**Hand-over note: robotics group, visit to their laboratory**

The group studies how small robots get about inside ordinary buildings. They want a small two-wheeled robot with a tail, whose wheels can open into legs to climb steps. They need two a year, one for each new project. They write their own software, and their students do the repairs.

What they told me:

- **Ride:** at least 0.3 m/s on level floors. The camera may rise and fall by 3 mm at most, or their maps blur.
- **Steps:** climb single steps up to 80 mm high, and come down again. It must also back over door strips 5 mm high.
- **Size and mass:** it travels ready to run in their case, 450 x 320 x 190 mm inside. One person carries it, so 2.5 kg at most.
- **Running time:** one hour on a charge. Charging must not need the body opened.
- **Their camera:** a stereo depth camera, 90 x 25 x 25 mm, with two M3 threads 45 mm apart in its back and a USB lead. It looks forward.
- **Their computer:** a single-board type, 85 x 56 mm, with four M2.5 holes at 58 x 49 mm. It needs 5 V at up to 3 A and takes its commands by radio.
- **Stop:** a button that a palm can hit from above. It must stop both wheels even if one switching element sticks closed, and the computer must stay on.
- **Place:** dry rooms with vinyl, tile or wooden floors.
- **Repair:** hand tools only. A damaged leg must be changeable with the body closed.

Cost matters moderately. This is a middle-priced research tool: they will pay for sound parts, but not for special motors or for tooling that two robots a year can't carry. Processes and suppliers are ours to choose.

# The design

**What an 80 mm step asks**

I budget 1.9 kg, which weighs 18.6 N. Three load cases follow. The wheels must lift that weight. They must also drag the tail over the edge, which I estimate at 10 N. And the robot lands hard off an edge: I take three times its weight, rounded up to 60 N, upward on one leg, anywhere on its tread.

The wheel must also put a toe on top of the step while its lower part still touches the step's face.

**How the wheel opens**

A separate actuator in each wheel would open the legs on command. Outside the legs, which end 121 mm from the middle, the case leaves 39 mm a side, so it could fit. But it needs power through rotating contacts, and it adds two more drives to buy, control and repair. Legs released by touching the step need a latch and spring, and they depend on grip at the face, which differs from room to room.

I choose a linkage that swings the legs once every turn. A carrier holds three legs on pivots 40 mm from the axle. Each leg has a 40 mm stem, and a 25 mm link ties the stem's end to a fixed pin 20 mm ahead of the axle. Shortest plus longest is 20 + 40 = 60, less than 40 + 25 = 65, and the shortest side is the fixed one, so everything turns right round.

In the lower half of the turn the legs form a rim of 50 mm radius. At the upper front each opens into a hook. When the toe's underside has come down to 81 mm, the toe is 66 mm ahead of the axle, 16 mm beyond the rim. The price is constant motion in twelve link eyes and six pivots, even on flat floors.

**An outer frame for the fixed pin**

The 25 mm links sweep across the axle line, because their pin stands only 20 mm from it. So no axle can pass outward through them to a second bearing, and the carrier must hang on its inner end. The fixed pin can't come from inside either, where the carrier's arms would strike it. It therefore sits in an outer side frame, 6.5 mm thick, which also guards the rotor.

The three links share the pin in planes 4.1 mm apart, so the legs have posts of three lengths. With the toe loaded 36 mm from its pivot and the link pulling 23.7 mm from it, the link carries 60 x 36 / 23.7 = 91 N. On the innermost link's plane, 10.5 mm from its support, that bends the 3.96 mm pin to 91 x 10.5 / 6.1 = 157 MPa. It is 42CrMo4 steel. Its seat is an L of 7075 aluminium, glued into the frame's corner, which spreads the load into two rails.

**Legs, treads and pivots**

Legs are PA12, printed from powder, then milled and reamed where they carry bushes and posts. At twelve a year a mould can't pay. Dragging the tail needs a friction of at least 10 / 18.6 = 0.54, more than I expect of bare nylon, so a 1 mm rubber tread covers the running face and both tips.

Small ball bearings on a 4 mm pin would fit the pivot. But leg and link together load the pin's root with 60 x 20.5 + 91 x 31.7 = 4,100 N mm, or 650 MPa in 4 mm. A 7.95 mm shoulder pin brings that to 83 MPa in the shoulder, and runs in two dry plastic bushes. Only an M4 end with a 3 mm neck clamps that shoulder to the carrier. The preload that keeps it seated, and the neck's stress under it, must be worked out before release; if the neck is too weak, the thread must grow.

The carriers are milled from 7075. The links are laser-cut 6061, 3 mm thick, with bushed eyes.

**Two drives in line**

As the hook lifts, the toe falls by up to 95 mm per radian of carrier turn. That asks 18.6 x 0.095 / 2 = 0.9 N m of each drive.

I use bought 37 mm gearmotors with a 131:1 gearbox. On an 11.1 V battery they give 1.64 N m stalled and 444 degrees a second free, which is 0.39 m/s. Their steady rating is 0.5 N m, so lifting is a short overload. At 0.9 N m the carrier still turns at about 200 degrees a second, and a 90 degree stroke takes under half a second. The controller allows stall current for one second.

The motors lie back to back, which avoids belts. Their shafts stand 7 mm off the can's centre. With the can above the shaft, the cradles clear the floor by 32 mm; turned over, they would clear it by 18 mm.

The shaft's only support is the gearbox's bush. Leg and link load it with up to 60 x 37.5 + 91 x 48.7 = 6,700 N mm, about 350 MPa at the flat. This is the weakest part in a hard drop, and it stays open: the motor's maker must give the shaft's yield strength. If that is too low, we need another standard gearmotor with a thicker shaft.

**Body and tail**

The body is two printed PA12 halves with 3 mm walls, each with its frame and motor cradle in one piece. The seam lets each motor slide in from the middle. The roof is 3 mm ABS sheet, cut and bent hot.

The tail takes the drives' reaction. With both stalled at 12 V, they press its foot on the floor with 2 x 1.77 / 0.32 = 11 N. It is printed PA12, two beams meeting at a foot that turns up 7 mm for backing over strips.

**Power, stop and leads**

A 2.2 Ah lithium pack sits low behind the camera. One board of our own carries both motor bridges, the 5 V converter and the charging path, which is fed by a socket on the back. The pack's thermistor cuts the charge when it is too hot or too cold.

The stop button has two break contacts on separate leads: one opens the motor relay, the other turns off the bridges' low transistors. So neither a welded relay contact nor a stuck contact in the button keeps the wheels turning. The computer's supply is upstream of both.

Encoders count 64 x 131.25 = 8,400 a wheel turn, and an inductive sensor in each wheel well finds the carrier's arms at start-up, unless the pack is below the 10 V it needs. No lead crosses a moving joint. The motor leads rise between the encoder caps, run back under the floor and pass up through a grommet.

**Assembly and service**

1. Glue each aluminium L in place with its waxed pin fitted, so that the pin lines up the bores while the glue cures.
2. Fit motor, carrier and legs to each half. The fixed pin is drawn back first, then pushed in one plane at a time as each link goes in, the outermost first.
3. Join the halves on dowels with four screws, then bolt on the tail.
4. Fit the camera, the tray with its boards, and then the battery from above, and close the roof.

A leg comes off the same way it went on, from outside, after loosening the pin's set screw.

**Check against the brief**

The release of the model that follows waits for the group's answers on steps and on the computer's mean current, for the strength of the leg pins' necks and the motor shafts, and for the 10 V limit.

- **Speed, 0.3 m/s:** to be tested at the end of a charge. At the nominal 11.1 V the free speed is 0.39 m/s, with 0.37 N m left at each wheel at 0.3 m/s. The pack itself cuts off only at 8.4 V, where the free speed would be 0.29 m/s, too slow. The controller must therefore end the run at 10 V, a limit that isn't in the model yet; there it is still 0.39 x 10 / 11.1 = 0.35 m/s. At 0.3 m/s that leaves 1.64 x 10 / 11.1 x (1 - 0.30 / 0.35) = 0.21 N m at each wheel; whether this turns the linkage and drags the tail is to be tested.
- **Camera rise and fall, 3 mm:** estimated at about 2 mm over a turn; to be tested.
- **Climbing 80 mm:** reach and torque suffice; the whole climb is to be tested.
- **Coming down 80 mm:** missed driving forward. Above about 60 mm the frame's rails can strike the edge and pitch the robot onto its roof. It must go down tail first, which is to be tested. The camera then faces away from the drop: does that suit the group, or must the frame's rails be reshaped? For that, a front corner has to be worked out that clears an 80 mm edge and still holds the fixed pin; the model doesn't have it.
- **Backing over 5 mm:** estimated limit 6.4 mm; to be tested.
- **Case:** met; 404 mm from open toe to tail, 289 mm wide, 170 mm high.
- **Mass, 2.5 kg:** met on the 1.9 kg budget; to be weighed.
- **One hour:** met on an 18 W budget, with 7 W for computer and camera; 11.1 x 2.2 / 18 = 1.36 h. The hour needs 1 / 1.36 = 74% of the pack's charge; that it gives this much before 10 V is to be tested. With the computer at a steady 3 A, or 15 W, it is missed: 11.1 x 2.2 / 26 = 0.94 h. The group must tell us its mean current, or the pack must grow.
- **Charging closed:** met.
- **Camera and computer:** mounting met; both use their own holes. The computer's 5 V branch has a 4 A fuse, which 3 A loads to 75%; a 3 A fuse would leave no margin. The power lead is rated 5 A, above the fuse. A steady 3 A is to be tested. So is radio reception, since the shells wear chrome paint and only the roof is bare plastic.
- **Stop:** met for a stuck relay, bridge transistor or button contact, by two separate cut-offs. Each has its own break contact in the button, with its own lead and socket; a single contact for both would keep the wheels turning if it stuck. The head faces upward, its top at 147 mm.
- **Dry rooms:** met; the motors have no seals and need none there. Grip on each floor is to be tested.
- **Repair:** a leg is changed with hand tools and the body closed, provided the fixed pin can be drawn. Its plain head lies sunk in the frame, so it must be pushed out by its nose, from the wheel's side. That is to be tried; failing it, the head needs a thread to pull by. Spare legs must come complete, because their bushes and posts are pressed in.
- **Cost:** not costed. The motors are standard and nothing needs a mould.

Weak spots: the overhung motor shafts, and running clearances in the rotor of only about 3 mm, between passing legs and under the wheel arch.

design.py (build123d, millimetres) builds the pieces and their assembly, and ends with product, the parts list, where each made piece names the folder of its shop programs. Its other words: bodies: what moves as one, the first standing still; joins: how the copies of a body hold; joints: a tree, each at 0 in the pose drawn; holds_by: the pair that keeps a setting, or hand, or load; loops: pins that close a linkage; couples: gears, screws, belts and cables; rolls: how it runs on the floor; cables: drawn only; order: each copy with the way it comes from, and how far; show: about six seconds of the product at work; along: threaded on before the wire is fixed; yearly: how many are made in a year; spec: the ratings, loads, sizes and flows of such a product; drives: what moves each axis; unit: two parts of one bought reducer or screw. Part 1 of 3:

FILE: design.py
"""Two-wheeled rolling-leg robot with a tail. Each wheel is a cyclorotor: three legs on a carrier, pitched by links from an offset pin."""

import functools
import math

from build123d import *


# ---- Rotor linkage: a double crank. Angles in the wheel's plane run from the rear (+y) over the top.
AXLE_Z = 50  # rolling radius
ARM = 40  # axle to leg pivot
STEM = 40  # leg pivot to link post
LINK = 25  # link post to offset pin
OFFSET = 20  # the offset pin stands ahead of the axle
# All three legs are linked on the working side of the offset pin, so the top one stands open; folded in, its stem would run through the rear one's
ARM_ANGLES = (90, 210, 330)  # top, front and rear leg; their links lie in the inner, middle and outer plane

# ---- Leg, about its pivot, stem along +x
LEG_X, LEG_W = 101, 20  # inner face from the robot's middle; tread width
STEM_W = 10
STEM_END_W, STEM_WAIST = 9, (30, 3.6)
TREAD_CENTRE, TREAD_R, TREAD_FLAT = (37.4, 4.7), (48, 36), 1.5  # two arcs, from heel to toe, with a short flat between
TREAD_ANGLES = (160.5, 206, 261)
TREAD_T = 1  # the rubber lies flush in the leg's outline
TIP_R, TIP_WRAP, TREAD_TAB = 2, 165, 4
HOOK = [(16, -25.5), (14, -17), (15, -STEM_W / 2)]
INSTEP = [(15, STEM_W / 2), (2, 9.7)]
SLEEVE_BORE, SLEEVE_OD, SLEEVE_L, SLEEVE_FLANGE, SLEEVE_T = 8, 10, 7.5, 15, 1  # two flanged bushes in one 10 H7 bore; they are sold oversize, and close to 8 E10 in it
FLANGE_SEAT_D, FLANGE_SINK = SLEEVE_FLANGE + 0.4, 0.6
SPIGOT_D, SPIGOT_PRESS, SPIGOT_LEAD_IN = 5, 0.03, 0.2  # of the link post, pressed into the stem
POST_SCREW_D, POST_SCREW_L, WASHER_BORE, WASHER_D, WASHER_T = 2.5, 6, 2.7, 6, 0.5  # ISO 7380 and ISO 7089
WASHER_SEAT_D, WASHER_SINK = WASHER_D + 0.2, 2.5
SPIGOT_L = LEG_W - WASHER_SINK + 0.05  # it stands proud of the washer's seat, so the screw tightens steel on steel
PILOT_PLAY = 0.03
LEAD_IN = 0.3

# ---- Carrier and leg pins
LEG_GAP = 0.5
ARM_W, ARM_T, ARM_ROOT_R = 10, 5, 5.5
HUB_D, HUB_L = 12, 12
CARRIER_X = LEG_X - LEG_GAP - ARM_T  # inner face of the arms
SET_SCREWS, SET_SCREW_D, SET_SCREW_L = (3.5, 8.5), 3, 4  # from the arms, both on the shaft's flat
PIN_D, PIN_PLAY = 7.95, 0.1  # its shoulder seats on the arm; the flanges have this play toward arm and head
PIN_GRIP = LEG_W + 2 * (SLEEVE_T - FLANGE_SINK + PIN_PLAY)
PIN_THREAD_D, PIN_RELIEF_D, PIN_RELIEF_W = 4, 3, 1.1
PIN_HEAD_D, PIN_HEAD_H, PIN_KEY, PIN_KEY_DEPTH, PIN_PILOT_DEPTH = 10, 1.5, 4, 3, 3.4

# ---- Links, posts and offset pin
LINK_W, LINK_T = 10, 3
BUSH_BORE, BUSH_OD, BUSH_L, BUSH_FLANGE, BUSH_T = 4, 5.5, 4, 9.5, 0.75
FIRST_LINK, LINK_PITCH = 1, BUSH_L + 0.1  # from the legs' outer face to the first bush, and on to the next
END_PLAY = 0.35  # each way: a link floats on its post, which takes up the printed legs' width
POST_D = 10
POST_LENGTHS = [FIRST_LINK - END_PLAY + k * LINK_PITCH for k in range(3)]
POST_THREAD, POST_DRILL, POST_PITCH = 6.3, 7.3, 0.45
POST_KEY, POST_KEY_DEPTH, POST_PILOT_DEPTH = 1.5, 2, 2.4  # a key in its outer end holds the post while its screw is tightened
JOURNAL_D, JOURNAL_L = 3.96, BUSH_L + 2 * END_PLAY
GROOVE_D, GROOVE_W, CLIP_T, POST_END = 3.2, 0.65, 0.6, 0.8  # DIN 6799 clip
BOSS_X = LEG_X + LEG_W + POST_LENGTHS[2] + JOURNAL_L  # face of the doubler's pin boss
OFFSET_NOSE_D, OFFSET_NOSE_L = 1.5, 2.5  # the pin's cone finds each link's eye
OFFSET_HEAD_HOLE, OFFSET_HEAD_H = 5, 2.2

# ---- Doubler: an L of aluminium, glued into each frame's corner, whose boss holds the offset pin
DOUBLER_X, DOUBLER_T, DOUBLER_L, DOUBLER_W, DOUBLER_EDGE = 139.2, 2.8, 90, 10, 3  # its outer edges stand 3 off the pin
DOUBLER_BOSS_D, DOUBLER_ROOT_R, GLUE_GAP, LOCK_SCREW_L, POWDER_HOLE = 9, 6, 0.2, 3, 4
DOUBLER_BOSS_L = DOUBLER_X - BOSS_X

# ---- Shell
WALL, PRINT_GAP = 3, 0.3
FRONT, TOP, FLOOR, RAIL_Z = -25, 170, 76, 45
BODY_X, FRAME_T = 138, 6.5
SIDE_X = BODY_X + FRAME_T
BROW_R, EDGE_R = 8, 5
ROOF_END, BACK_R, NOSE_R, RAIL_END, BELLY_R = 65, 105, 27, 90, 90  # three arcs round the back
WELL_X, WELL_TOP, WELL_START, WELL_R, WELL_FOOT_R, WELL_ANGLE = 84, 120, -7, 60, 28, 60
RIM_W, RAIL_W, WINDOW_R, WINDOW_EDGE_R, RIB_EDGE_R = 10, 15, 5, 3.5, 0.8
RIB_TOP, RIB_START, RIB_R, RIB_FOOT_R, RIB_ANGLE = 128, -13, 68, 40, 55  # upper edge of the S-shaped rib
BRACE_CENTRE, BRACE_R, BRACE_W = (112, 20), 63, 5.5
CRADLE_X, CRADLE_W, CRADLE_R, CRADLE_BORE = 53.5, 27, 25, 37.7
LUG_X = CRADLE_X + CRADLE_W
LUG_END, LUG_BOTTOM, LUG_R = 99, 63, 12
TAIL_HOLES, TAIL_HOLE_Z = (56, 64, 89), 70
TAIL_BOLTS = (TAIL_HOLES[0], TAIL_HOLES[2])
LUG_POCKET_Y, LUG_POCKET_D = 76.5, 10
M3_CLEAR, M4_CLEAR = 3.4, 4.5
M3_INSERT, M4_INSERT, BOSS_D = 4, 5, 9

# ---- Roof and what it covers
ROOF_ANGLE, ROOF_GAP, LEDGE_W = 50, 0.6, 10
ROOF_SCREW_X, ROOF_SCREW_Y, ROOF_SCREW_ANGLE = (25, 131), -11, 46.5
ROOF_BOSS_H, M3_SINK = 8, 6.8
NOTCH_W, NOTCH_L, NOTCH_R = 20, 8, 4  # finger hold in the roof's rear edge
SEAM_SCREW_X, SEAM_LEDGE_Y, SEAM_FLOOR_Y = 7, -12, (21, 150)  # screws through the right half into tongues of the left
TONGUE_X, TONGUE_W, TONGUE_T, SEAM_INSERT_L = 13, 10, 5.5, 4
SEAM_DOWELS, DOWEL_D, DOWEL_L = [(-19, 135), (85, 80), (140, 80)], 3, 12
DOWEL_HOLE, DOWEL_DEPTH = 3.1, 6.5  # the dowels slide in, and are shut in between the halves
PANEL_X, PANEL_ANGLE, PANEL_T, PANEL_D, PANEL_SINK = 114, 62, 2, 24, 1
SWITCH_HOLE, ROCKER_THROW = 20, 20
STOP_AT, STOP_TILT = (162, 119), 35  # the emergency stop faces upward, so that the floor takes the blow
POD_D, POD_BORE, POD_L = 33, 28, 22  # its seat on the back
STOP_HOLE, STOP_D, STOP_THREAD, STOP_COLLAR, STOP_COLLAR_H, STOP_NUT, STOP_NUT_H = 16.2, 16, 9.5, 20, 5, 20, 4  # 16 mm emergency stop
STOP_HEAD, STOP_HEAD_H, STOP_RISE, STOP_STEM, STOP_TRAVEL = 30, 14, 27, 13.1, 4
STOP_DEPTH, STOP_COUPLING_H, STOP_BLOCK, STOP_TAB, STOP_TAB_PITCH = 28, 6, (8.5, 17.8), (2.8, 0.5, 6), (8.8, 13.3)
CHARGE_X, CHARGE_HOLE, CHARGE_D, CHARGE_TAIL, CHARGE_CUP, CHARGE_PITCH = 82, 16.2, 16, 15, 4, 3.89  # M12 A-coded panel socket
CHARGE_FLANGE, CHARGE_FACE, CHARGE_MATE, CHARGE_CORE, CHARGE_DEEP, CHARGE_PIN, CHARGE_NUT_H = 20, 4, 12, 8.4, 9, 1, 3
VENT_START, VENT_PITCH, VENT_W, VENT_L, BACK_VENTS, FLOOR_VENTS, FLOOR_VENT_Y = 22, 8, 3, 20, 6, 8, 138
GROMMET_AT, GROMMET_HOLE, GROMMET_BORE, GROMMET_OD, GROMMET_F, GROMMET_PANEL = (0, 53), 30, 24, 37, 2.2, 2  # passes a motor plug beside the other motor's leads
SADDLE_Y, SADDLE_L, SADDLE_SLOT = 28.5, 7, 1.6  # under the floor; the motor leads are tied to it
SENSOR_ANGLE, SENSOR_GAP, SENSOR_D, SENSOR_L = 60, 1, 5, 25

# ---- Tail
BEAM_W, BEAM_H, BEAM_R = 12, 10.5, 3.5
BEAM_Z, BEAM_KNEE, BEAM_BEND_R, BEAM_FALL, BEAM_TOE_IN = 68.5, 166, 110, 23.5, 8
BEAM_END, BEAM_END_X = 321, 9
FOOT_Y, FOOT_W, FOOT_T, FOOT_R = (312, 328), 28, 3, 2.5
SKI_Y, SKI_W, SKI_H, SKI_ANGLE = 325.5, 4, 7, 55  # the foot turns up between the beams, to back over a sill
ROOT_Y, ROOT_X, BEAM_START = (50, 98), 34, 91

# ---- Gearmotor, 37 mm class with encoder; the shaft stands below the can's middle
GEARBOX_D, GEARBOX_L, CAN_D, CAN_L, CAP_D, CAP_L = 37, 24, 34.5, 30, 34.8, 15
CAP_LIP, CAP_STEP, CATCHES, CATCH_W, CATCH_L, CATCH_WINDOW = 1.5, 0.6, 3, 9.5, 5, 2.5
SHAFT_OFF, SHAFT_D, SHAFT_FLAT, SHAFT_L, FLAT_L = 7, 6, 5.5, 22, 15.5
MOTOR_BOSS_D, MOTOR_BOSS_H, MOTOR_RING = 12, 6, 31
MOTOR_X, MOTOR_Z = 77, AXLE_Z + SHAFT_OFF
MOTOR_SCREWS = (60, 120, 240, 300)  # four of its six holes
LEAD_ANGLE, LEAD_PITCH, LEAD_D, LEAD_X = 50, 1.7, 1.5, 20.5
LEAD_R = CRADLE_R - 1.2  # the leads turn inward inside the cradles' outline, clear of step edges
CAN_END_X = MOTOR_X - GEARBOX_L - CAN_L
GEAR_RATIO, SHAFT_INSIDE, RUNNING_PLAY = 131.25, 20, 0.06
CAN_WALL, CAP_BORE, CAP_WALL = 1.5, 30, 1.2
ARMATURE_D, STACK, POLES, AIR_GAP, MAGNET_SPAN, MAGNET_ARC = 22, (10, 24), 5, 0.4, (7, 27), 130  # spans from the can's rear end
SPINDLE_D, SPINDLE_REAR, PINION_D, PINION, COMMUTATOR_D, END_TURNS = 3, 11, 7, (33, 39), 7, 3.5
BRUSH_PLATE_T, ENCODER_T, DISC_D, DISC_T = 2.5, 1.6, 14, 4

# ---- Depth camera, D435 class
CAMERA_W, CAMERA_H, CAMERA_D, CAMERA_Z = 90, 25, 25, 93.5
CAMERA_FACE, CAMERA_GLASS, CAMERA_TAPER, CAMERA_HOLES = (84, 20.5), (80, 16.5), 10, 45
CAMERA_EDGE_R, CAMERA_VENTS, CAMERA_VENT_PITCH, CAMERA_VENT, CAMERA_VENT_BACK = 0.5, 13, 4, (3, 1.5), 8  # the vents lie so far behind its face
CAMERA_GAP = 0.5

# ---- Tray, bracket, battery and boards
TRAY_Z, SHEET_T, BEND_R = 85, 2, 2
TRAY_OUTLINE = [(56, 7), (56, 59), (114, 59), (114, 108), (103, 108), (103, 129)]
CRADLE_SCREW, TRAY_SCREW, FLOOR_HOLE_DEPTH = (44, 51), (108, 100), 7  # the cradle's screws hold the tray too
TRAY_PAD = (40, 27)
TRAY_SLOT = (30, 11)  # passes a motor plug
TRAY_WINDOW = (62, 34)
BRACKET_X, BRACKET_FOOT_W, BRACKET_FOOT_Y, BRACKET_TOP, BRACKET_RELIEF, BRACKET_SCREW = 69, 11, 16, 104, 0.5, (63.5, 10.5)
BATTERY, BATTERY_Y = (106, 34, 24), 27
HOLDER_FLOOR, HOLDER_WALL, HOLDER_H, HOLDER_GAP, HOLDER_EAR_W = 3.5, 2, 12, 0.5, 10
STRAP_X, STRAP_W, STRAP_T, STRAP_SLOT = 25, 16, 1.2, 1.8
TIE_POST_W, TIE_POST_H, TIE_POST_Y, TIE_Z, TIE_W, TIE_T, LEAD_ROW = 11, 20, 46, 103, 2.5, 1, 0.8  # the motor leads rise in two rows, tied to a post
STANDOFF_D, STANDOFF_L = 4.2, 8
BOARD_Z = TRAY_Z + STANDOFF_L
BOARD, BOARD_AT, BOARD_HOLES, BOARD_HOLE_D, BOARD_R = (100, 68, 1.6), (52, 94), (92, 60), 2.7, 3
COMPUTER, COMPUTER_AT, COMPUTER_HOLES, COMPUTER_HOLE_X = (85, 56, 1.5), (-49.5, 96), (58, 49), 10  # Raspberry Pi 4
POWER_INLET = (31, 29, 1.6)  # mouth of its USB-C socket, from the middle of its top face
USB_C, USB_C_GRIP, USB_A, USB_A_GRIP = (6.5, 8.4, 2.6), (16, 12, 6.5), (8.5, 12, 4.5), (20, 15, 7.5)
VH_PITCH, XH_PITCH, XT60_PITCH, HEADER_PITCH = 3.96, 2.5, 7.2, 2.54
SOCKETS = {  # on the drive board: first pin, turn, pins, pitch
    "J1": ((24, -28), 0, 2, XT60_PITCH),  # battery
    "J2": ((43, -7.5), 90, 2, VH_PITCH),  # main switch
    "J3": ((44, 14), 90, 2, XH_PITCH),  # stop button, for the relay
    "J4": ((-38, -27), 0, 6, VH_PITCH),  # left motor
    "J5": ((-11, -27), 0, 6, VH_PITCH),  # right motor
    "J6": ((-44, 23), -90, 5, VH_PITCH),  # computer
    "J7": ((-45, 1.3), -90, 3, XH_PITCH),  # left index sensor
    "J8": ((45.3, -19), 90, 3, XH_PITCH),  # right index sensor
    "J9": ((43.8, 23.6), 0, 2, XH_PITCH),  # battery's thermistor
    "J10": ((23.5, 30.6), 0, 4, XH_PITCH),  # charge socket
    "J11": ((44, 3.7), 90, 2, XH_PITCH),  # stop button, for the bridges
}
PLUG_TOP = {VH_PITCH: 16.5, XH_PITCH: 10, XT60_PITCH: 24}  # mated height above the board
PIN_HOLE = {VH_PITCH: 1.7, XH_PITCH: 0.95, XT60_PITCH: 4.5}
PLUG_GRIP = 0.04  # by which a plug spreads its socket's springs

UP = (Align.CENTER, Align.CENTER, Align.MIN)
DOWN = (Align.CENTER, Align.CENTER, Align.MAX)


# ---------------------------------------------------------------- geometry of the linkage and the shell


def polar(centre, radius, angle):
    return centre[0] + radius * math.cos(math.radians(angle)), centre[1] + radius * math.sin(math.radians(angle))


def heading(a, b):
    return math.degrees(math.atan2(b[1] - a[1], b[0] - a[0]))


def meet(a, ra, b, rb):
    """Where circles about a and b cross, left of the line from a to b."""
    d = math.dist(a, b)
    return polar(a, ra, heading(a, b) + math.degrees(math.acos((ra * ra + d * d - rb * rb) / (2 * ra * d))))


AXLE, OFFSET_PIN, MOTOR_AXIS = (0, AXLE_Z), (-OFFSET, AXLE_Z), (0, MOTOR_Z)
PIVOTS = [polar(AXLE, ARM, a) for a in ARM_ANGLES]
POSTS = [meet(OFFSET_PIN, LINK, p, STEM) for p in PIVOTS]
SENSOR_AT = polar(AXLE, ARM, SENSOR_ANGLE)
TREAD_CENTRES = TREAD_CENTRE, polar(polar(TREAD_CENTRE, TREAD_R[0] - TREAD_R[1], TREAD_ANGLES[1]), TREAD_FLAT, TREAD_ANGLES[1] + 90)
BACK_CENTRE, BELLY_CENTRE = (ROOF_END, TOP - BACK_R), (RAIL_END, RAIL_Z + BELLY_R)
NOSE_CENTRE = meet(BELLY_CENTRE, BELLY_R - NOSE_R, BACK_CENTRE, BACK_R - NOSE_R)
ROOF_FRONT = FRONT + BROW_R


def across(x):
    """The side view's plane at x."""
    return Plane.YZ.offset(x)


def on_back(x, angle, sink=0):
    """A plane that touches the rounded back, so many degrees down from the roof."""
    return Plane((x, *polar(BACK_CENTRE, BACK_R - sink, 90 - angle)), x_dir=(1, 0, 0), z_dir=(0, *polar((0, 0), 1, 90 - angle)))


STOP_PLANE = Plane((PANEL_X, *STOP_AT), x_dir=(1, 0, 0), z_dir=(0, *polar((0, 0), 1, 90 - STOP_TILT)))


def roof_screw_planes(side):
    return [p for x in ROOF_SCREW_X for p in (Plane.XY.move(Pos(side * x, ROOF_SCREW_Y, TOP)), on_back(side * x, ROOF_SCREW_ANGLE))]


def seam_planes():
    """Where the seam's screws enter the right half: in the ledge under the roof, in the back, and twice in the floor."""
    floor = [Plane((SEAM_SCREW_X, y, FLOOR), x_dir=(1, 0, 0), z_dir=(0, 0, -1)) for y in SEAM_FLOOR_Y]
    return [Plane((SEAM_SCREW_X, SEAM_LEDGE_Y, TOP - WALL), x_dir=(1, 0, 0), z_dir=(0, 0, 1)), on_back(SEAM_SCREW_X, PANEL_ANGLE), *floor]


def side_outline(x, inset=0, front=FRONT, floor=None, brow=BROW_R, chin=0, rail=None):
    """The D-shaped side view, drawn in by inset and cut off at floor; brow and chin round its front corners."""
    rail, nose_r = rail or RAIL_Z + inset, NOSE_R - inset
    back, up = NOSE_CENTRE[0] - RAIL_END, NOSE_CENTRE[1] - rail
    belly_r = (back**2 + up**2 - nose_r**2) / (2 * (up - nose_r))
    belly_centre = (RAIL_END, rail + belly_r)
    upper, lower = heading(BACK_CENTRE, NOSE_CENTRE), heading(belly_centre, NOSE_CENTRE)
    with BuildSketch(across(x)) as outline:
        with BuildLine():
            Polyline((RAIL_END, rail), (front, rail), (front, TOP - inset), (ROOF_END, TOP - inset))
            CenterArc(BACK_CENTRE, BACK_R - inset, upper, 90 - upper)
            CenterArc(NOSE_CENTRE, nose_r, lower, upper - lower)
            CenterArc(belly_centre, belly_r, -90, 90 + lower)
        make_face()
        if floor:
            split(bisect_by=Plane.XZ.offset(-floor), keep=Keep.BOTTOM)
        for corner, radius in ((-1, brow), (0, chin)):
            if radius:
                fillet(outline.vertices().group_by(Axis.X)[0].sort_by(Axis.Y)[corner], radius)
    return outline.sketch


def s_curve_area(x, top, start, radius, foot_r, angle, back):
    """All that lies under an S of two arcs, which falls from top and runs on level to back."""
    centre = (start, top - radius)
    foot_centre = polar(centre, radius + foot_r, 90 - angle)
    foot = (foot_centre[0], foot_centre[1] - foot_r)
    with BuildSketch(across(x)) as area:
        with BuildLine():
            CenterArc(centre, radius, 90 - angle, angle)
            CenterArc(foot_centre, foot_r, 270 - angle, angle)
            Polyline(foot, (back, foot[1]), (back, 0), (2 * FRONT, 0), (2 * FRONT, top), (start, top))
        make_face()
    return area.sketch


def well_area(x, grow=0):
    return s_curve_area(x, WELL_TOP + grow, WELL_START, WELL_R + grow, WELL_FOOT_R - grow, WELL_ANGLE, 2 * RAIL_END)


def roof_band(x, outer, inner, front, angle):
    """A band along the roof and down the back, between two depths under the skin."""
    with BuildSketch(across(x)) as band:
        with BuildLine():
            Polyline((ROOF_END, TOP - outer), (front, TOP - outer), (front, TOP - inner), (ROOF_END, TOP - inner))
            arcs = [CenterArc(BACK_CENTRE, BACK_R - depth, 90, -angle) for depth in (outer, inner)]
            Line(arcs[0] @ 1, arcs[1] @ 1)
        make_face()
    return band.sketch


def edge_round(plane, corner, way):
    """What an edge of EDGE_R takes off a square corner; way points into the material."""
    with BuildSketch(plane) as sliver:
        with Locations((corner[0] + way[0] * EDGE_R / 2, corner[1] + way[1] * EDGE_R / 2)):
            Rectangle(EDGE_R, EDGE_R)
        with Locations((corner[0] + way[0] * EDGE_R, corner[1] + way[1] * EDGE_R)):
            Circle(EDGE_R, mode=Mode.SUBTRACT)
    return sliver.sketch


# ---------------------------------------------------------------- shell


def doubler_outline(grow=0):
    """About the pin, alike on both sides of its diagonal, so that one doubler serves both frames."""
    outer, inner, end = -DOUBLER_EDGE - grow, DOUBLER_W - DOUBLER_EDGE + grow, DOUBLER_L + grow
    with BuildSketch() as outline:
        Polygon((outer, outer), (end, outer), (end, inner), (inner, inner), (inner, end), (outer, end), align=None)
        fillet(outline.vertices().sort_by_distance((inner, inner, 0))[0], DOUBLER_ROOT_R - grow)
        fillet([v for v in outline.vertices() if max(v.X, v.Y) > DOUBLER_L / 2 or max(v.X, v.Y) < 0], DOUBLER_EDGE + grow)
    return outline.sketch


def doubler_slot():
    """Open downward, so that the doubler slides up into the frame; its powder leaves by a hole into the body"""
    edge, boss_r = DOUBLER_EDGE + GLUE_GAP, DOUBLER_BOSS_D / 2 + GLUE_GAP
    with BuildPart() as slot:
        with BuildSketch(across(DOUBLER_X - GLUE_GAP)):
            with Locations(OFFSET_PIN):
                add(doubler_outline(GLUE_GAP))
                with Locations((-edge, 0)):
                    Rectangle(DOUBLER_L + GLUE_GAP + edge, RAIL_W, align=(Align.MIN, Align.MAX))
        extrude(amount=DOUBLER_T + 2 * GLUE_GAP)
        with BuildSketch(across(BODY_X)) as notch:
            with Locations((OFFSET_PIN[0] + boss_r, OFFSET_PIN[1] + boss_r)):
                Rectangle(RAIL_W, RAIL_W, align=Align.MAX)
            fillet(notch.vertices().sort_by(Axis((0, 0, 0), (1, 1, 0)))[-1], boss_r)
        extrude(amount=DOUBLER_X + GLUE_GAP - BODY_X)
        with Locations(across(DOUBLER_X)), Locations((OFFSET_PIN[0] + DOUBLER_W / 2 - DOUBLER_EDGE, OFFSET_PIN[1] + DOUBLER_L - POWDER_HOLE)):
            Cylinder(POWDER_HOLE / 2, DOUBLER_X - BODY_X + WALL, align=DOWN)
    return slot.part


def side_frame():
    """D-shaped rim with its S-shaped rib and brace."""
    with BuildPart() as rim:
        extrude(side_outline(BODY_X, chin=EDGE_R + 0.1), FRAME_T)
        fillet(rim.faces().sort_by(Axis.X)[-1].edges(), EDGE_R)
        extrude(side_outline(BODY_X, RIM_W, FRONT + RAIL_W, brow=WINDOW_R, chin=WINDOW_R, rail=RAIL_Z + RAIL_W), FRAME_T, mode=Mode.SUBTRACT)
        fillet(rim.faces().sort_by(Axis.X)[-1].inner_wires()[0].edges(), WINDOW_EDGE_R)
    with BuildPart() as rib:
        extrude(s_curve_area(BODY_X, RIB_TOP, RIB_START, RIB_R, RIB_FOOT_R, RIB_ANGLE, 2 * RAIL_END), FRAME_T)
        extrude(well_area(BODY_X), FRAME_T, mode=Mode.SUBTRACT)
        fillet(rib.faces().sort_by(Axis.X)[-1].edges(), RIB_EDGE_R)
        extrude(side_outline(BODY_X, RIM_W - 4, FRONT + RAIL_W - 4), FRAME_T, mode=Mode.INTERSECT)
    with BuildPart() as brace:
        with BuildSketch(across(BODY_X)):
            with Locations(BRACE_CENTRE):
                Circle(BRACE_R + BRACE_W / 2)
                Circle(BRACE_R - BRACE_W / 2, mode=Mode.SUBTRACT)
        extrude(amount=FRAME_T)
        fillet(brace.faces().sort_by(Axis.X)[-1].edges(), RIB_EDGE_R / 2)
        with Locations((BODY_X, BRACE_CENTRE[0], RAIL_Z + RAIL_W - 4)):
            Box(2 * FRAME_T, 2 * BRACE_R, FLOOR - RAIL_Z - RAIL_W + 6, align=(Align.CENTER, Align.MAX, Align.MIN), mode=Mode.INTERSECT)
    with BuildPart() as frame:
        add(rim.part)
        add(rib.part)
        add(brace.part)
    return frame.part


def motor_cradle():
    """Round-bottomed cradle, running back into the tail lug."""
    with BuildPart() as cradle:
        with BuildSketch(across(CRADLE_X)):
            with BuildLine():
                bowl = CenterArc(MOTOR_AXIS, CRADLE_R, 180, 180)
                Polyline(bowl @ 1, (CRADLE_R, FLOOR + EDGE_R), (-CRADLE_R, FLOOR + EDGE_R), bowl @ 0)
            make_face()
        extrude(amount=CRADLE_W)
        fillet(cradle.faces().sort_by(Axis.X)[0].edges().sort_by(Axis.Z)[:-1], EDGE_R)
        with BuildSketch(across(CRADLE_X)) as lug:
            with Locations((0, LUG_BOTTOM)):
                Rectangle(LUG_END, FLOOR + 1 - LUG_BOTTOM, align=Align.MIN)
            fillet(lug.vertices().group_by(Axis.X)[-1].sort_by(Axis.Y)[0], LUG_R)
        extrude(amount=CRADLE_W)
    return cradle.part


def shell_room():
    """The hollow of one half, less the ledge that carries the roof."""
    with BuildPart() as room:
        extrude(side_outline(0, WALL, FRONT + WALL, FLOOR + WALL, BROW_R - WALL), BODY_X - WALL)
        extrude(well_area(WELL_X - WALL, WALL), BODY_X, mode=Mode.SUBTRACT)
        extrude(roof_band(0, 0, 2 * WALL, FRONT, ROOF_ANGLE + 3), BODY_X, mode=Mode.SUBTRACT)
        extrude(roof_band(0, -1, 3 * WALL, ROOF_FRONT + LEDGE_W, ROOF_ANGLE - 6), BODY_X - LEDGE_W)
        extrude(roof_band(0, -1, WALL, ROOF_FRONT, ROOF_ANGLE), BODY_X)
    return room.part


@functools.cache
def shell_half():
    """What the two halves share, as the right one."""
    with BuildPart() as half:
        extrude(side_outline(0, floor=FLOOR), BODY_X)
        extrude(well_area(WELL_X), BODY_X, mode=Mode.SUBTRACT)
        extrude(edge_round(across(0), (FRONT, FLOOR), (1, 1)), CRADLE_X + EDGE_R, mode=Mode.SUBTRACT)
        add(motor_cradle())
        extrude(edge_round(Plane.XY, (WELL_X, FRONT), (-1, 1)), WELL_TOP, mode=Mode.SUBTRACT)
        add(shell_room(), mode=Mode.SUBTRACT)
        add(side_frame())
        add(doubler_slot(), mode=Mode.SUBTRACT)

        # Seat of the gearbox: 37 mm body, 12 mm boss, six M3 on a 31 mm circle. Screws enter it 2.5; beyond 3 they would strike its gears.
        with Locations(across(MOTOR_X)):
            with Locations(MOTOR_AXIS):
                Cylinder(CRADLE_BORE / 2, MOTOR_X, align=DOWN, mode=Mode.SUBTRACT)
                with PolarLocations(MOTOR_RING / 2, 6):
                    Cylinder(M3_CLEAR / 2, LUG_X - MOTOR_X, align=UP, mode=Mode.SUBTRACT)
            with Locations(AXLE):
                Cylinder(MOTOR_BOSS_D / 2, LUG_X - MOTOR_X, align=UP, mode=Mode.SUBTRACT)  # 12 H7: the boss is the motor's pilot
                Cone(MOTOR_BOSS_D / 2 + LEAD_IN, MOTOR_BOSS_D / 2, LEAD_IN, align=UP, mode=Mode.SUBTRACT)
        with Locations(across(CRADLE_X)):
            with Locations(MOTOR_AXIS):
                Cone(CRADLE_BORE / 2 + 0.2, CRADLE_BORE / 2, 0.5, align=UP, mode=Mode.SUBTRACT)
            with Locations(*[(y, TAIL_HOLE_Z) for y in TAIL_HOLES]):
                Cylinder(M4_CLEAR / 2, CRADLE_W, align=UP, mode=Mode.SUBTRACT)
            with Locations((LUG_POCKET_Y, TAIL_HOLE_Z)):
                Cylinder(LUG_POCKET_D / 2, CRADLE_W, align=UP, mode=Mode.SUBTRACT)
        with Locations(across(SIDE_X)), Locations(OFFSET_PIN):
            Hole(OFFSET_HEAD_HOLE / 2, SIDE_X - DOUBLER_X - DOUBLER_T)

        # Camera window
        with BuildSketch(Plane.XZ.offset(-FRONT)):
            with Locations((0, CAMERA_Z)):
                SlotOverall(CAMERA_W + 2 * CAMERA_GAP, CAMERA_H + 2 * CAMERA_GAP)
        extrude(amount=-WALL - 1, mode=Mode.SUBTRACT)

        # Bosses for the inserts of roof, tray and camera bracket
        with Locations(*[p.offset(-WALL - 1) for p in roof_screw_planes(1)]):
            Cylinder(BOSS_D / 2, ROOF_BOSS_H - 1, align=DOWN)
        with Locations(*roof_screw_planes(1)):
            Cylinder(M3_INSERT / 2, WALL + ROOF_BOSS_H - 1, align=DOWN, mode=Mode.SUBTRACT)
        with Locations(Plane.XY.offset(TRAY_Z)):
            with Locations(CRADLE_SCREW, TRAY_SCREW, BRACKET_SCREW, TRAY_PAD):
                Cylinder(BOSS_D / 2, TRAY_Z - FLOOR - 1, align=DOWN)
            with Locations(CRADLE_SCREW, TRAY_SCREW, BRACKET_SCREW):
                Cylinder(M3_INSERT / 2, FLOOR_HOLE_DEPTH, align=DOWN, mode=Mode.SUBTRACT)

        # Gap in the ledge under the roof's finger hold
        with Locations(on_back(0, ROOF_ANGLE)):
            Box(NOTCH_W, 2 * NOTCH_L, 3 * WALL, align=(Align.CENTER, Align.MAX, Align.MAX), mode=Mode.SUBTRACT)

        # Half of the grommet's hole and of the leads' saddle, and the dowel holes of the seam
        with Locations((*GROMMET_AT, FLOOR + WALL)):
            CounterBoreHole(GROMMET_HOLE / 2, GROMMET_OD / 2 + 1, WALL - GROMMET_PANEL, WALL)
        with Locations((0, SADDLE_Y, FLOOR)):
            Box(TIE_POST_W / 2, SADDLE_L, SADDLE_SLOT + TIE_POST_T, align=(Align.MIN, Align.CENTER, Align.MAX))
            Box(TIE_POST_W, TIE_W + 1, SADDLE_SLOT, align=DOWN, mode=Mode.SUBTRACT)
        with Locations(across(0)):
            with Locations(*SEAM_DOWELS):
                Cylinder(3.5, DOWEL_DEPTH + 2.5, align=UP)
                Cylinder(DOWEL_HOLE / 2, DOWEL_DEPTH, align=UP, mode=Mode.SUBTRACT)
                Cone(DOWEL_HOLE / 2 + 0.5, DOWEL_HOLE / 2, 0.5, align=UP, mode=Mode.SUBTRACT)

        # Vents in back and floor, hole for the index sensor
        for plane, count in ((on_back(VENT_START, PANEL_ANGLE), BACK_VENTS), (Plane.XY.move(Pos(VENT_START, FLOOR_VENT_Y, FLOOR)), FLOOR_VENTS)):
            with BuildSketch(plane):
                with GridLocations(VENT_PITCH, 0, count, 1, align=Align.MIN):
                    SlotOverall(VENT_L, VENT_W, rotation=90)
            extrude(amount=WALL + 1, both=True, mode=Mode.SUBTRACT)
        with Locations(across(WELL_X)), Locations(SENSOR_AT):
            Hole(SENSOR_D / 2 + PRINT_GAP, WALL)
    return half.part


def with_panel(half, x, hole):
    """A flat, thin panel in the back"""
    with BuildPart() as shell:
        add(half)
        with Locations(on_back(x, PANEL_ANGLE, PANEL_SINK)):
            with Locations((0, 0, -0.5)):
                Cylinder(PANEL_D / 2 + 1.5, PANEL_T, align=DOWN)
            Cylinder(PANEL_D / 2, 2 * PANEL_SINK, align=UP, mode=Mode.SUBTRACT)
            with Locations((0, 0, -PANEL_T)):
                Cylinder(PANEL_D / 2, WALL, align=DOWN, mode=Mode.SUBTRACT)
            Hole(hole / 2, PANEL_T)
    return shell.part


def stop_pod():
    """Lifts the emergency stop out of the rounded back"""
    with BuildPart() as pod:
        with Locations(STOP_PLANE):
            Cylinder(POD_D / 2, POD_L, align=DOWN)
        fillet(pod.edges().filter_by(GeomType.CIRCLE).sort_by(Axis.Z)[-1], 1)
        extrude(side_outline(0, WALL / 2), BODY_X, mode=Mode.SUBTRACT)
    return pod.part


def make_right_shell():
    with BuildPart() as shell:
        add(with_panel(shell_half(), CHARGE_X, CHARGE_HOLE))
        add(stop_pod())
        with Locations(STOP_PLANE.offset(-PANEL_T)):
            Cylinder(POD_BORE / 2, POD_L - PANEL_T, align=DOWN, mode=Mode.SUBTRACT)
            Cylinder(STOP_HOLE / 2, PANEL_T, align=UP, mode=Mode.SUBTRACT)
        with Locations(*seam_planes()):
            CounterSinkHole(M3_CLEAR / 2, M3_SINK / 2, WALL, 90)
            with Locations((-SEAM_SCREW_X, 0, -WALL)):
                Box(2 * (TONGUE_X + PRINT_GAP), TONGUE_W + 2 * PRINT_GAP, TONGUE_T, align=DOWN, mode=Mode.SUBTRACT)
    return shell.part


def seam_tongue():
    """About its screw, with z = 0 on the right half's outside"""
    with BuildPart() as tongue:
        with Locations((-SEAM_SCREW_X, 0, -WALL)):
            Box(2 * TONGUE_X, TONGUE_W, TONGUE_T, align=DOWN)
            chamfer(tongue.edges().group_by(Axis.X)[-1].sort_by(Axis.Z)[-1], 1)
            Box(TONGUE_X, TONGUE_W, 1, align=(Align.MAX, Align.CENTER, Align.MIN))
        Hole(M3_INSERT / 2)
    return tongue.part


def make_left_shell():
    with BuildPart() as shell:
        add(with_panel(shell_half(), PANEL_X, SWITCH_HOLE))
        mirror(about=Plane.YZ, mode=Mode.REPLACE)
        with Locations(*seam_planes()):
            add(seam_tongue())
    return shell.part


ROOF_HALF = BODY_X - ROOF_GAP
ROOF_BEND = ROOF_ANGLE - math.degrees(ROOF_GAP / BACK_R)


def make_roof():
    with BuildPart() as roof:
        extrude(roof_band(0, 0, WALL, ROOF_FRONT + ROOF_GAP, ROOF_BEND), ROOF_HALF, both=True)
        with BuildSketch(on_back(0, ROOF_BEND - math.degrees(NOTCH_L / (BACK_R - WALL / 2)))):
            with Locations((0, NOTCH_L)):
                RectangleRounded(NOTCH_W, 2 * NOTCH_L, NOTCH_R)
        extrude(amount=-2 * WALL, mode=Mode.SUBTRACT)
        with Locations(*roof_screw_planes(1), *roof_screw_planes(-1)):
            CounterSinkHole(M3_CLEAR / 2, M3_SINK / 2, 2 * WALL, 90)
    return roof.part


def make_tail():
    toe_in, fall = math.radians(BEAM_TOE_IN), math.radians(BEAM_FALL)
    course = Plane((BEAM_END_X + (BEAM_END - BEAM_START) * math.tan(toe_in), BEAM_START, 0), x_dir=(-math.sin(toe_in), math.cos(toe_in), 0), z_dir=(math.cos(toe_in), math.sin(toe_in), 0))
    knee = (BEAM_KNEE - BEAM_START) / math.cos(toe_in)
    with BuildPart() as tail:
        with BuildLine(course) as spine:
            FilletPolyline((0, BEAM_Z), (knee, BEAM_Z), (knee + (BEAM_Z + BEAM_H) / math.tan(fall), -BEAM_H), radius=BEAM_BEND_R)
        with BuildSketch(Plane(course.origin + (0, 0, BEAM_Z), x_dir=course.z_dir, z_dir=course.x_dir)):
            RectangleRounded(BEAM_W, BEAM_H, BEAM_R)
        sweep(path=spine.line)
        with BuildSketch(across(0)) as envelope:  # cuts the beam off at the floor and rounds its end
            with BuildLine():
                Polyline((0, 0), (BEAM_END, 0), (BEAM_END, 4), (BEAM_END - 10, 13), (BEAM_END - 10, FLOOR), (0, FLOOR), close=True)
            make_face()
            fillet(envelope.vertices().group_by(Axis.X)[-1].sort_by(Axis.Y)[-1], 6)
        extrude(amount=CRADLE_X, mode=Mode.INTERSECT)

        # Root block. The beams meet only at the foot, so each block springs flat onto its lug
        with BuildSketch(Plane.XY.offset(LUG_BOTTOM - 0.5)):
            with Locations((ROOT_X, ROOT_Y[0])):
                RectangleRounded(CRADLE_X - ROOT_X, ROOT_Y[1] - ROOT_Y[0], 2, align=Align.MIN)
        extrude(amount=FLOOR - LUG_BOTTOM + 0.5)
        with Locations(across(CRADLE_X)), Locations(*[(y, TAIL_HOLE_Z) for y in TAIL_BOLTS]):
            Cylinder(M4_INSERT / 2, 9.5, align=DOWN, mode=Mode.SUBTRACT)
        mirror(about=Plane.YZ)
        add(tail_foot())
    return tail.part


def tail_foot():
    with BuildPart() as foot:
        with BuildSketch():
            with Locations((0, sum(FOOT_Y) / 2)):
                RectangleRounded(FOOT_W, FOOT_Y[1] - FOOT_Y[0], FOOT_R)
        extrude(amount=FOOT_T)
        fillet(foot.edges().group_by(Axis.Z)[-1], 2)
        chamfer(foot.edges().group_by(Axis.Z)[0], 0.6)
        ramp = Plane((0, SKI_Y, 0), x_dir=(1, 0, 0), z_dir=(0, *polar((0, 0), 1, SKI_ANGLE + 90)))
        split(bisect_by=ramp)
        with Locations(ramp):
            Box(SKI_W, SKI_H / math.sin(math.radians(SKI_ANGLE)), FOOT_T - 0.5, align=(Align.CENTER, Align.MIN, Align.MIN))
        fillet(foot.edges().filter_by(Axis.X).sort_by(Axis.Z)[-1], 2)
    return foot.part


# ---------------------------------------------------------------- rotor


def tread_line(depth=0, more=0):
    """The tread's face, so deep under it and so much longer at both ends; with those ends, the heel's first."""
    heel, joint, toe = TREAD_ANGLES
    ends = []
    with BuildLine() as line:
        first = CenterArc(TREAD_CENTRES[0], TREAD_R[0] - depth, heel, joint - heel)
        second = CenterArc(TREAD_CENTRES[1], TREAD_R[1] - depth, joint, toe - joint)
        Line(first @ 1, second @ 0)
        for start, centre, radius, angle, way in zip((first @ 0, second @ 1), TREAD_CENTRES, TREAD_R, (heel, toe), (-1, 1)):
            tip_centre = polar(polar(centre, radius - TIP_R, angle), TREAD_FLAT, angle + 90 * way)
            tip = CenterArc(tip_centre, TIP_R - depth, angle, way * TIP_WRAP)
            Line(start, tip @ 0)
            ends.append(PolarLine(tip @ 1, TREAD_TAB + more, angle + way * (TIP_WRAP + 90)) @ 1)
    return line.edges(), *ends


def make_tread():
    """Lies as on its leg"""
    (outer, *outer_ends), (inner, *inner_ends) = tread_line(), tread_line(TREAD_T)
    with BuildPart() as tread:
        with BuildSketch():
            with BuildLine():
                add([*outer, *inner])
                for ends in zip(outer_ends, inner_ends):
                    Line(*ends)
            make_face()
        extrude(amount=LEG_W / 2, both=True)
    return tread.part


def make_leg():
    """Alike on both faces, so that one leg serves both sides. A step at each end of the tread's bed shields the rubber's edge."""
    (bed, *bed_ends), (_, heel, toe) = tread_line(TREAD_T, PRINT_GAP), tread_line(0, PRINT_GAP)
    end_r, faces = STEM_END_W / 2, (Plane.XY, Plane.XY.rotated((180, 0, 0)))
    with BuildPart() as leg:
        with BuildSketch():
            with BuildLine():
                add(bed)
                for ends in zip(bed_ends, (heel, toe)):
                    Line(*ends)
                Spline(toe, *HOOK)
                Line(HOOK[-1], (STEM, -end_r))
                ThreePointArc((STEM, -end_r), (STEM + end_r, 0), (STEM, end_r))
                ThreePointArc((STEM, end_r), STEM_WAIST, INSTEP[0])
                ThreePointArc(*INSTEP, heel)
            make_face()
        extrude(amount=LEG_W / 2, both=True)

        # Both bores are H7 and run straight through
        for at, bore, lead_in, seat, sink in (((0, 0), SLEEVE_OD, LEAD_IN, FLANGE_SEAT_D, FLANGE_SINK), ((STEM, 0), SPIGOT_D, SPIGOT_LEAD_IN, WASHER_SEAT_D, WASHER_SINK)):
            with Locations(*[face.offset(LEG_W / 2) for face in faces]), Locations(at):
                CounterBoreHole(bore / 2, seat / 2, sink, LEG_W)
                with Locations((0, 0, -sink)):
                    Cone(bore / 2, bore / 2 + lead_in, lead_in, align=DOWN, mode=Mode.SUBTRACT)
    return leg.part


def carrier_outline():
    with BuildSketch() as arms:
        with PolarLocations(ARM / 2, 3, 90):
            SlotCenterToCenter(ARM, ARM_W)
        fillet([v for v in arms.vertices() if math.hypot(v.X, v.Y) < ARM_W], ARM_ROOT_R)
    return arms.sketch


BORE_DEPTH = MOTOR_X + SHAFT_L - CARRIER_X + HUB_L  # the bore's floor seats on the shaft's end, and so places the rotor
BORE_DRILL, BORE_RUN_OUT = SHAFT_D - 0.1, 0.5


def make_carrier():
    """Arms from z = 0 up, hub below; the set screws lie between two arms, toward -y."""
    with BuildPart() as carrier:
        extrude(carrier_outline(), ARM_T)
        Cylinder(HUB_D / 2, HUB_L, align=DOWN)
        with Locations((0, 0, -HUB_L)):
            Cylinder(BORE_DRILL / 2, BORE_DEPTH, align=UP, mode=Mode.SUBTRACT)
            Cylinder(SHAFT_D / 2, BORE_DEPTH - BORE_RUN_OUT, align=UP, mode=Mode.SUBTRACT)  # 6 H7 for the gearmotor's D shaft
            Cone(SHAFT_D / 2 + LEAD_IN, SHAFT_D / 2, LEAD_IN, align=UP, mode=Mode.SUBTRACT)
        with PolarLocations(ARM, 3, 90):
            Hole(PIN_THREAD_D / 2)  # M4 for the leg pins
        with Locations(Plane.XZ), Locations(*[(0, -z) for z in SET_SCREWS]):
            Cylinder(SET_SCREW_D / 2, HUB_D, align=UP, mode=Mode.SUBTRACT)  # M3
    return carrier.part


def make_link():
    with BuildPart() as link:
        with BuildSketch():
            with Locations((LINK / 2, 0)):
                SlotCenterToCenter(LINK, LINK_W)
        extrude(amount=LINK_T)
        with Locations((0, 0, LINK_T), (LINK, 0, LINK_T)):
            CounterSinkHole(BUSH_OD / 2, BUSH_OD / 2 + LEAD_IN, counter_sink_angle=90)  # H7 for the bushes
    return link.part


def turned(*profile):
    """A half section of (diameter, z) points, for a revolve about z."""
    with BuildSketch(Plane.XZ) as section:
        with BuildLine():
            Polyline(*[(d / 2, z) for d, z in profile], close=True)
        make_face()
    return section.sketch


def make_leg_pin():
    """Shoulder bolt with an M4 end; z = 0 seats on the arm"""
    top = PIN_GRIP + PIN_HEAD_H
    with BuildPart() as pin:
        revolve(turned((0, -ARM_T), (PIN_RELIEF_D, -ARM_T), (PIN_THREAD_D, 0.5 - ARM_T), (PIN_THREAD_D, -PIN_RELIEF_W), (PIN_RELIEF_D, -PIN_RELIEF_W), (PIN_RELIEF_D, 0),
                       (PIN_D - 2 * LEAD_IN, 0), (PIN_D, LEAD_IN), (PIN_D, PIN_GRIP), (PIN_HEAD_D, PIN_GRIP), (PIN_HEAD_D, top - LEAD_IN), (PIN_HEAD_D - 2 * LEAD_IN, top), (0, top)), Axis.Z)
        with BuildSketch(Plane.XY.offset(top)):
            RegularPolygon(PIN_KEY / 2, 6, major_radius=False)
        extrude(amount=-PIN_KEY_DEPTH, mode=Mode.SUBTRACT)
        with Locations((0, 0, top)):
            Cylinder(PIN_KEY / 2 - 0.01, PIN_PILOT_DEPTH, align=DOWN, mode=Mode.SUBTRACT)  # room for the broach's chips
    return pin.part


def link_post(length):
    """z = 0 seats on the leg; the link runs on the journal, behind a clip."""
    groove = length + JOURNAL_L
    end, spigot = groove + GROOVE_W + POST_END, SPIGOT_D + SPIGOT_PRESS
    with BuildPart() as post:
        revolve(turned((0, -SPIGOT_L), (spigot - 2 * LEAD_IN, -SPIGOT_L), (spigot, LEAD_IN - SPIGOT_L), (spigot, 0), (POST_D, 0), (POST_D, length - LEAD_IN), (POST_D - 2 * LEAD_IN, length),
                       (JOURNAL_D, length), (JOURNAL_D, groove), (GROOVE_D, groove), (GROOVE_D, groove + GROOVE_W), (JOURNAL_D, groove + GROOVE_W),
                       (JOURNAL_D, end - LEAD_IN), (JOURNAL_D - 2 * LEAD_IN, end), (0, end)), Axis.Z)
        with Locations((0, 0, -SPIGOT_L)):
            Cylinder(POST_SCREW_D / 2, POST_THREAD, align=UP, mode=Mode.SUBTRACT)  # M2.5
            Cylinder((POST_SCREW_D - POST_PITCH) / 2, POST_DRILL, align=UP, mode=Mode.SUBTRACT)
        with BuildSketch(Plane.XY.offset(end)):
            RegularPolygon(POST_KEY / 2, 6, major_radius=False)
        extrude(amount=-POST_KEY_DEPTH, mode=Mode.SUBTRACT)
        with Locations((0, 0, end)):
            Cylinder(POST_KEY / 2 - 0.01, POST_PILOT_DEPTH, align=DOWN, mode=Mode.SUBTRACT)  # room for the broach's chips
    return post.part


def make_short_post():
    return link_post(POST_LENGTHS[0])


def make_middle_post():
    return link_post(POST_LENGTHS[1])


def make_long_post():
    return link_post(POST_LENGTHS[2])


OFFSET_HEAD_D = OFFSET_HEAD_HOLE - PILOT_PLAY
OFFSET_PIN_L = DOUBLER_X + DOUBLER_T - (LEG_X + LEG_W + FIRST_LINK - END_PLAY) + OFFSET_NOSE_L
LOCK_ANGLE = 225  # the set screw that locks the pin lies on the doubler's diagonal

def make_offset_pin():
    """z = 0, the underside of its head, seats on the doubler"""
    tip, top = -OFFSET_PIN_L, OFFSET_HEAD_H
    with BuildPart() as pin:
        revolve(turned((0, tip), (OFFSET_NOSE_D, tip), (JOURNAL_D, tip + OFFSET_NOSE_L), (JOURNAL_D, 0), (OFFSET_HEAD_D - LEAD_IN, 0), (OFFSET_HEAD_D, LEAD_IN / 2),
                       (OFFSET_HEAD_D, top - LEAD_IN), (OFFSET_HEAD_D - 2 * LEAD_IN, top), (0, top)), Axis.Z)
    return pin.part


def make_doubler():
    """Plate from z = 0 up, boss below."""
    with BuildPart() as doubler:
        extrude(doubler_outline(), DOUBLER_T)
        Cylinder(DOUBLER_BOSS_D / 2, DOUBLER_BOSS_L, align=DOWN)
        Hole(BUSH_BORE / 2)  # 4 H7
        with Locations(Plane((0, 0, -DOUBLER_BOSS_L / 2), z_dir=(*polar((0, 0), 1, LOCK_ANGLE), 0))):
            Cylinder(SET_SCREW_D / 2, DOUBLER_BOSS_D, align=UP, mode=Mode.SUBTRACT)  # M3
    return doubler.part


# ---------------------------------------------------------------- inside

BOARD_POSTS = [(BOARD_AT[0] + i * BOARD_HOLES[0] / 2, BOARD_AT[1] + j * BOARD_HOLES[1] / 2) for i in (-1, 1) for j in (-1, 1)]
COMPUTER_POSTS = [(COMPUTER_AT[0] + COMPUTER_HOLE_X + i * COMPUTER_HOLES[0] / 2, COMPUTER_AT[1] + j * COMPUTER_HOLES[1] / 2) for i in (-1, 1) for j in (-1, 1)]
BUNDLE_Y = [GROMMET_AT[1] + s * (LEAD_ROW + LEAD_D / 2) for s in (-1, 1)]
TIE_POST_T = BUNDLE_Y[0] - TIE_POST_Y
BATTERY_Z = TRAY_Z + SHEET_T + HOLDER_FLOOR


def both_sides(points):
    return [(s * x, y) for s in (1, -1) for x, y in points]


def tray_blank():
    """The tray's outline with its clearance holes and windows."""
    with BuildSketch() as blank:
        with BuildLine():
            Polyline(*TRAY_OUTLINE, *[(-x, y) for x, y in reversed(TRAY_OUTLINE)], close=True)
        make_face()
        fillet(blank.vertices(), 3)
        with Locations(*both_sides([CRADLE_SCREW, TRAY_SCREW])):
            Circle(M3_CLEAR / 2, mode=Mode.SUBTRACT)
        with Locations(GROMMET_AT):
            SlotOverall(*TRAY_SLOT, mode=Mode.SUBTRACT)
        with Locations(BOARD_AT, COMPUTER_AT):
            RectangleRounded(*TRAY_WINDOW, 5, mode=Mode.SUBTRACT)
    return blank.sketch


def make_tray():
    """Carries battery and boards, and ties the halves' floors together."""
    with BuildPart() as tray:
        extrude(tray_blank(), SHEET_T)
        with Locations(*BOARD_POSTS, *COMPUTER_POSTS):
            Hole(STANDOFF_D / 2)
    return tray.part


def make_camera_bracket():
    """y = 0 is the camera's back, z = 0 the feet's underside."""
    bend, high = BEND_R + SHEET_T, BRACKET_TOP - TRAY_Z
    with BuildPart() as bracket:
        with BuildSketch(across(0)) as section:
            with BuildLine():
                Polyline((0, 0), (BRACKET_FOOT_Y, 0), (BRACKET_FOOT_Y, SHEET_T), (SHEET_T, SHEET_T), (SHEET_T, high), (0, high), close=True)
            make_face()
            fillet(section.vertices().sort_by_distance((0, 0, 0))[0], bend)
            fillet(section.vertices().sort_by_distance((SHEET_T, SHEET_T, 0))[0], BEND_R)
        extrude(amount=BRACKET_X, both=True)
        Box(2 * (BRACKET_X - BRACKET_FOOT_W), 2 * BRACKET_FOOT_Y, bend + BRACKET_RELIEF, align=UP, mode=Mode.SUBTRACT)
        with Locations(*both_sides([BRACKET_SCREW])):
            Hole(M3_CLEAR / 2, SHEET_T)
        with Locations(Plane.XZ), Locations(*both_sides([(CAMERA_HOLES / 2, CAMERA_Z - TRAY_Z)])):
            Hole(M3_CLEAR / 2, SHEET_T)  # D435 camera: two M3 at 45
    return bracket.part


def make_battery_cradle():
    inside = (BATTERY[0] + 2 * HOLDER_GAP, BATTERY[1] + 2 * HOLDER_GAP)
    with BuildPart() as cradle:
        with BuildSketch():
            RectangleRounded(inside[0] + 2 * HOLDER_WALL, inside[1] + 2 * HOLDER_WALL, 3)
        extrude(amount=HOLDER_H)
        with Locations((0, 0, HOLDER_FLOOR)):
            Box(*inside, HOLDER_H, align=UP, mode=Mode.SUBTRACT)
        chamfer(cradle.faces().sort_by(Axis.Z)[-1].inner_wires()[0].edges(), 0.8)
        with GridLocations(2 * STRAP_X, 0, 2, 1):  # the straps pass under the floor and up through the walls
            Box(STRAP_W + 1, inside[1] + 2 * HOLDER_WALL, STRAP_SLOT, align=UP, mode=Mode.SUBTRACT)
            with GridLocations(0, BATTERY[1] + 2 * HOLDER_FLOOR, 1, 2):
                Box(STRAP_W + 1, 2 * HOLDER_FLOOR, HOLDER_H, align=UP, mode=Mode.SUBTRACT)
        with BuildSketch():
            with Locations(*both_sides([(CRADLE_SCREW[0], CRADLE_SCREW[1] - BATTERY_Y)])):
                SlotCenterPoint((0, -HOLDER_EAR_W / 2), (0, 0), HOLDER_EAR_W)
                Circle(M3_CLEAR / 2, mode=Mode.SUBTRACT)
        extrude(amount=HOLDER_FLOOR)
        with BuildSketch():
            with Locations((0, TIE_POST_Y + TIE_POST_T / 2 - BATTERY_Y)):
                Rectangle(TIE_POST_W, TIE_POST_T)
        extrude(amount=TIE_POST_H)
    return cradle.part


def make_drive_board():
    with BuildPart() as board:
        with BuildSketch():
            RectangleRounded(*BOARD[:2], BOARD_R)
            with GridLocations(*BOARD_HOLES, 2, 2):
                Circle(BOARD_HOLE_D / 2, mode=Mode.SUBTRACT)
            for first, turn, pins, pitch in SOCKETS.values():
                with Locations(*[polar(first, pin * pitch, turn) for pin in range(pins)]):
                    Circle(PIN_HOLE[pitch] / 2, mode=Mode.SUBTRACT)
        extrude(amount=BOARD[2])
    return board.part


# ---------------------------------------------------------------- bought units

MOTOR_HOLES = [polar((0, SHAFT_OFF), MOTOR_RING / 2, a) for a in range(0, 360, 60)]


def make_gearmotor():
    """z = 0 is the gearbox's face, the shaft's axis is z, the can's middle lies at +y."""
    with BuildPart() as motor:
        with Locations((0, SHAFT_OFF)):
            Cylinder(GEARBOX_D / 2, GEARBOX_L, align=DOWN)
            chamfer(motor.edges().filter_by(GeomType.CIRCLE), 0.5)
            Cylinder(CAN_D / 2, GEARBOX_L + CAN_L, align=DOWN)
            chamfer(motor.edges().filter_by(GeomType.CIRCLE).sort_by(Axis.Z)[0], LEAD_IN)
        with Locations((0, SHAFT_OFF, -GEARBOX_L - CAN_L)):
            Cylinder(CAN_D / 2 - CAN_WALL, CAN_L - CAN_WALL, align=UP, mode=Mode.SUBTRACT)
            Cylinder((SPINDLE_D + RUNNING_PLAY) / 2, PINION[0], align=UP, mode=Mode.SUBTRACT)
            with Locations((0, 0, sum(PINION) / 2)):
                Cylinder(PINION_D / 2 + 1, PINION[1] - PINION[0] + 0.2, mode=Mode.SUBTRACT)
        Cylinder((MOTOR_BOSS_D - PILOT_PLAY) / 2, MOTOR_BOSS_H, align=UP)
        Hole((SHAFT_D + RUNNING_PLAY) / 2, SHAFT_INSIDE + 0.1)
        with Locations(*MOTOR_HOLES):
            Cylinder(1.5, 3, align=DOWN, mode=Mode.SUBTRACT)
    return motor.part


def make_encoder_cap():
    """About the can's axis, from the can's end down; the leads leave toward +x and -y."""
    with BuildPart() as cap:
        with BuildSketch(Plane.XY.offset(-CAP_LIP)):  # the cover, with three recesses for its catches
            Circle(CAP_D / 2)
            with PolarLocations(CAP_D / 2, CATCHES):
                Rectangle(CAP_D / 2, CATCH_W, mode=Mode.SUBTRACT)
            Circle(CAP_D / 2 - 2 * CAP_STEP)
        extrude(amount=CAP_LIP - CAP_L)
        Cylinder(CAP_D / 2 - CAP_STEP, CATCH_L, align=DOWN)
        with Locations((0, 0, -CATCH_L / 2)), PolarLocations(CAP_D / 2 - CAP_STEP, CATCHES):
            Box(2 * CAP_STEP, CATCH_WINDOW, CATCH_WINDOW, mode=Mode.SUBTRACT)
        Hole(CAP_BORE / 2, CAP_L - CAP_WALL)
        with PolarLocations(CAP_D / 2, 1, -LEAD_ANGLE):
            Box(8, 6 * LEAD_PITCH + 0.5, 4.5, align=DOWN, mode=Mode.SUBTRACT)
    return cap.part


def make_motor_magnet():
    """This and the next five pieces lie about the can's axis, with z = 0 at its rear end"""
    with BuildPart() as magnet:
        revolve(turned(*[(d, z) for d, span in ((ARMATURE_D + 2 * AIR_GAP, MAGNET_SPAN), (CAN_D - 2 * CAN_WALL, MAGNET_SPAN[::-1])) for z in span]), Axis.Z, MAGNET_ARC)
    return magnet.part


def armature_slots():
    with BuildSketch(Plane.XY.offset(STACK[0])) as slots:
        with PolarLocations(0.3 * ARMATURE_D, POLES):
            Circle(0.13 * ARMATURE_D)
    return slots.sketch


def make_armature():
    with BuildPart() as armature:
        for d, (start, end) in ((SPINDLE_D, (-SPINDLE_REAR, PINION[0])), (ARMATURE_D, STACK), (PINION_D, PINION)):
            with Locations((0, 0, start)):
                Cylinder(d / 2, end - start, align=UP)
        extrude(armature_slots(), STACK[1] - STACK[0], mode=Mode.SUBTRACT)
        with Locations((0, 0, STACK[0])), PolarLocations(ARMATURE_D / 2, POLES):
            Box(4, 1.5, STACK[1] - STACK[0], align=UP, mode=Mode.SUBTRACT)
    return armature.part


def make_winding():
    """Coils and commutator."""
    with BuildPart() as winding:
        with Locations((0, 0, STACK[0] - END_TURNS), (0, 0, STACK[1])):
            Cylinder(ARMATURE_D / 2 - 1, END_TURNS, align=UP)
        fillet(winding.edges().filter_by(GeomType.CIRCLE).sort_by(Axis.Z)[::3], 2.5)
        extrude(armature_slots(), STACK[1] - STACK[0])
        with Locations((0, 0, STACK[0])):
            Cylinder(COMMUTATOR_D / 2, STACK[0] - 0.3, align=DOWN)
        Hole(SPINDLE_D / 2)
    return winding.part


def make_brush_holder():
    with BuildPart() as holder:
        Cylinder(CAP_BORE / 2, BRUSH_PLATE_T, align=DOWN)
        Box(CAP_BORE - 6, 3.5, STACK[0] - END_TURNS - 1.5, align=UP)  # the two brushes
        Cylinder((COMMUTATOR_D + RUNNING_PLAY) / 2, STACK[0], align=UP, mode=Mode.SUBTRACT)
        Hole((SPINDLE_D + RUNNING_PLAY) / 2)
    return holder.part


def make_encoder_board():
    with BuildPart() as board:
        with Locations((0, 0, -BRUSH_PLATE_T)):
            Cylinder(CAP_BORE / 2, ENCODER_T, align=DOWN)
            Hole(SPINDLE_D)
            with PolarLocations(DISC_D / 2 + 1.5, 2, 0, 180):
                Box(1.5, 4, SPINDLE_REAR - BRUSH_PLATE_T - 1, align=DOWN)  # Hall sensors
    return board.part


def make_encoder_disc():
    with BuildPart() as disc:
        with Locations((0, 0, -SPINDLE_REAR)):
            Cylinder(DISC_D / 2, DISC_T, align=UP)
        Hole(SPINDLE_D / 2)
    return disc.part
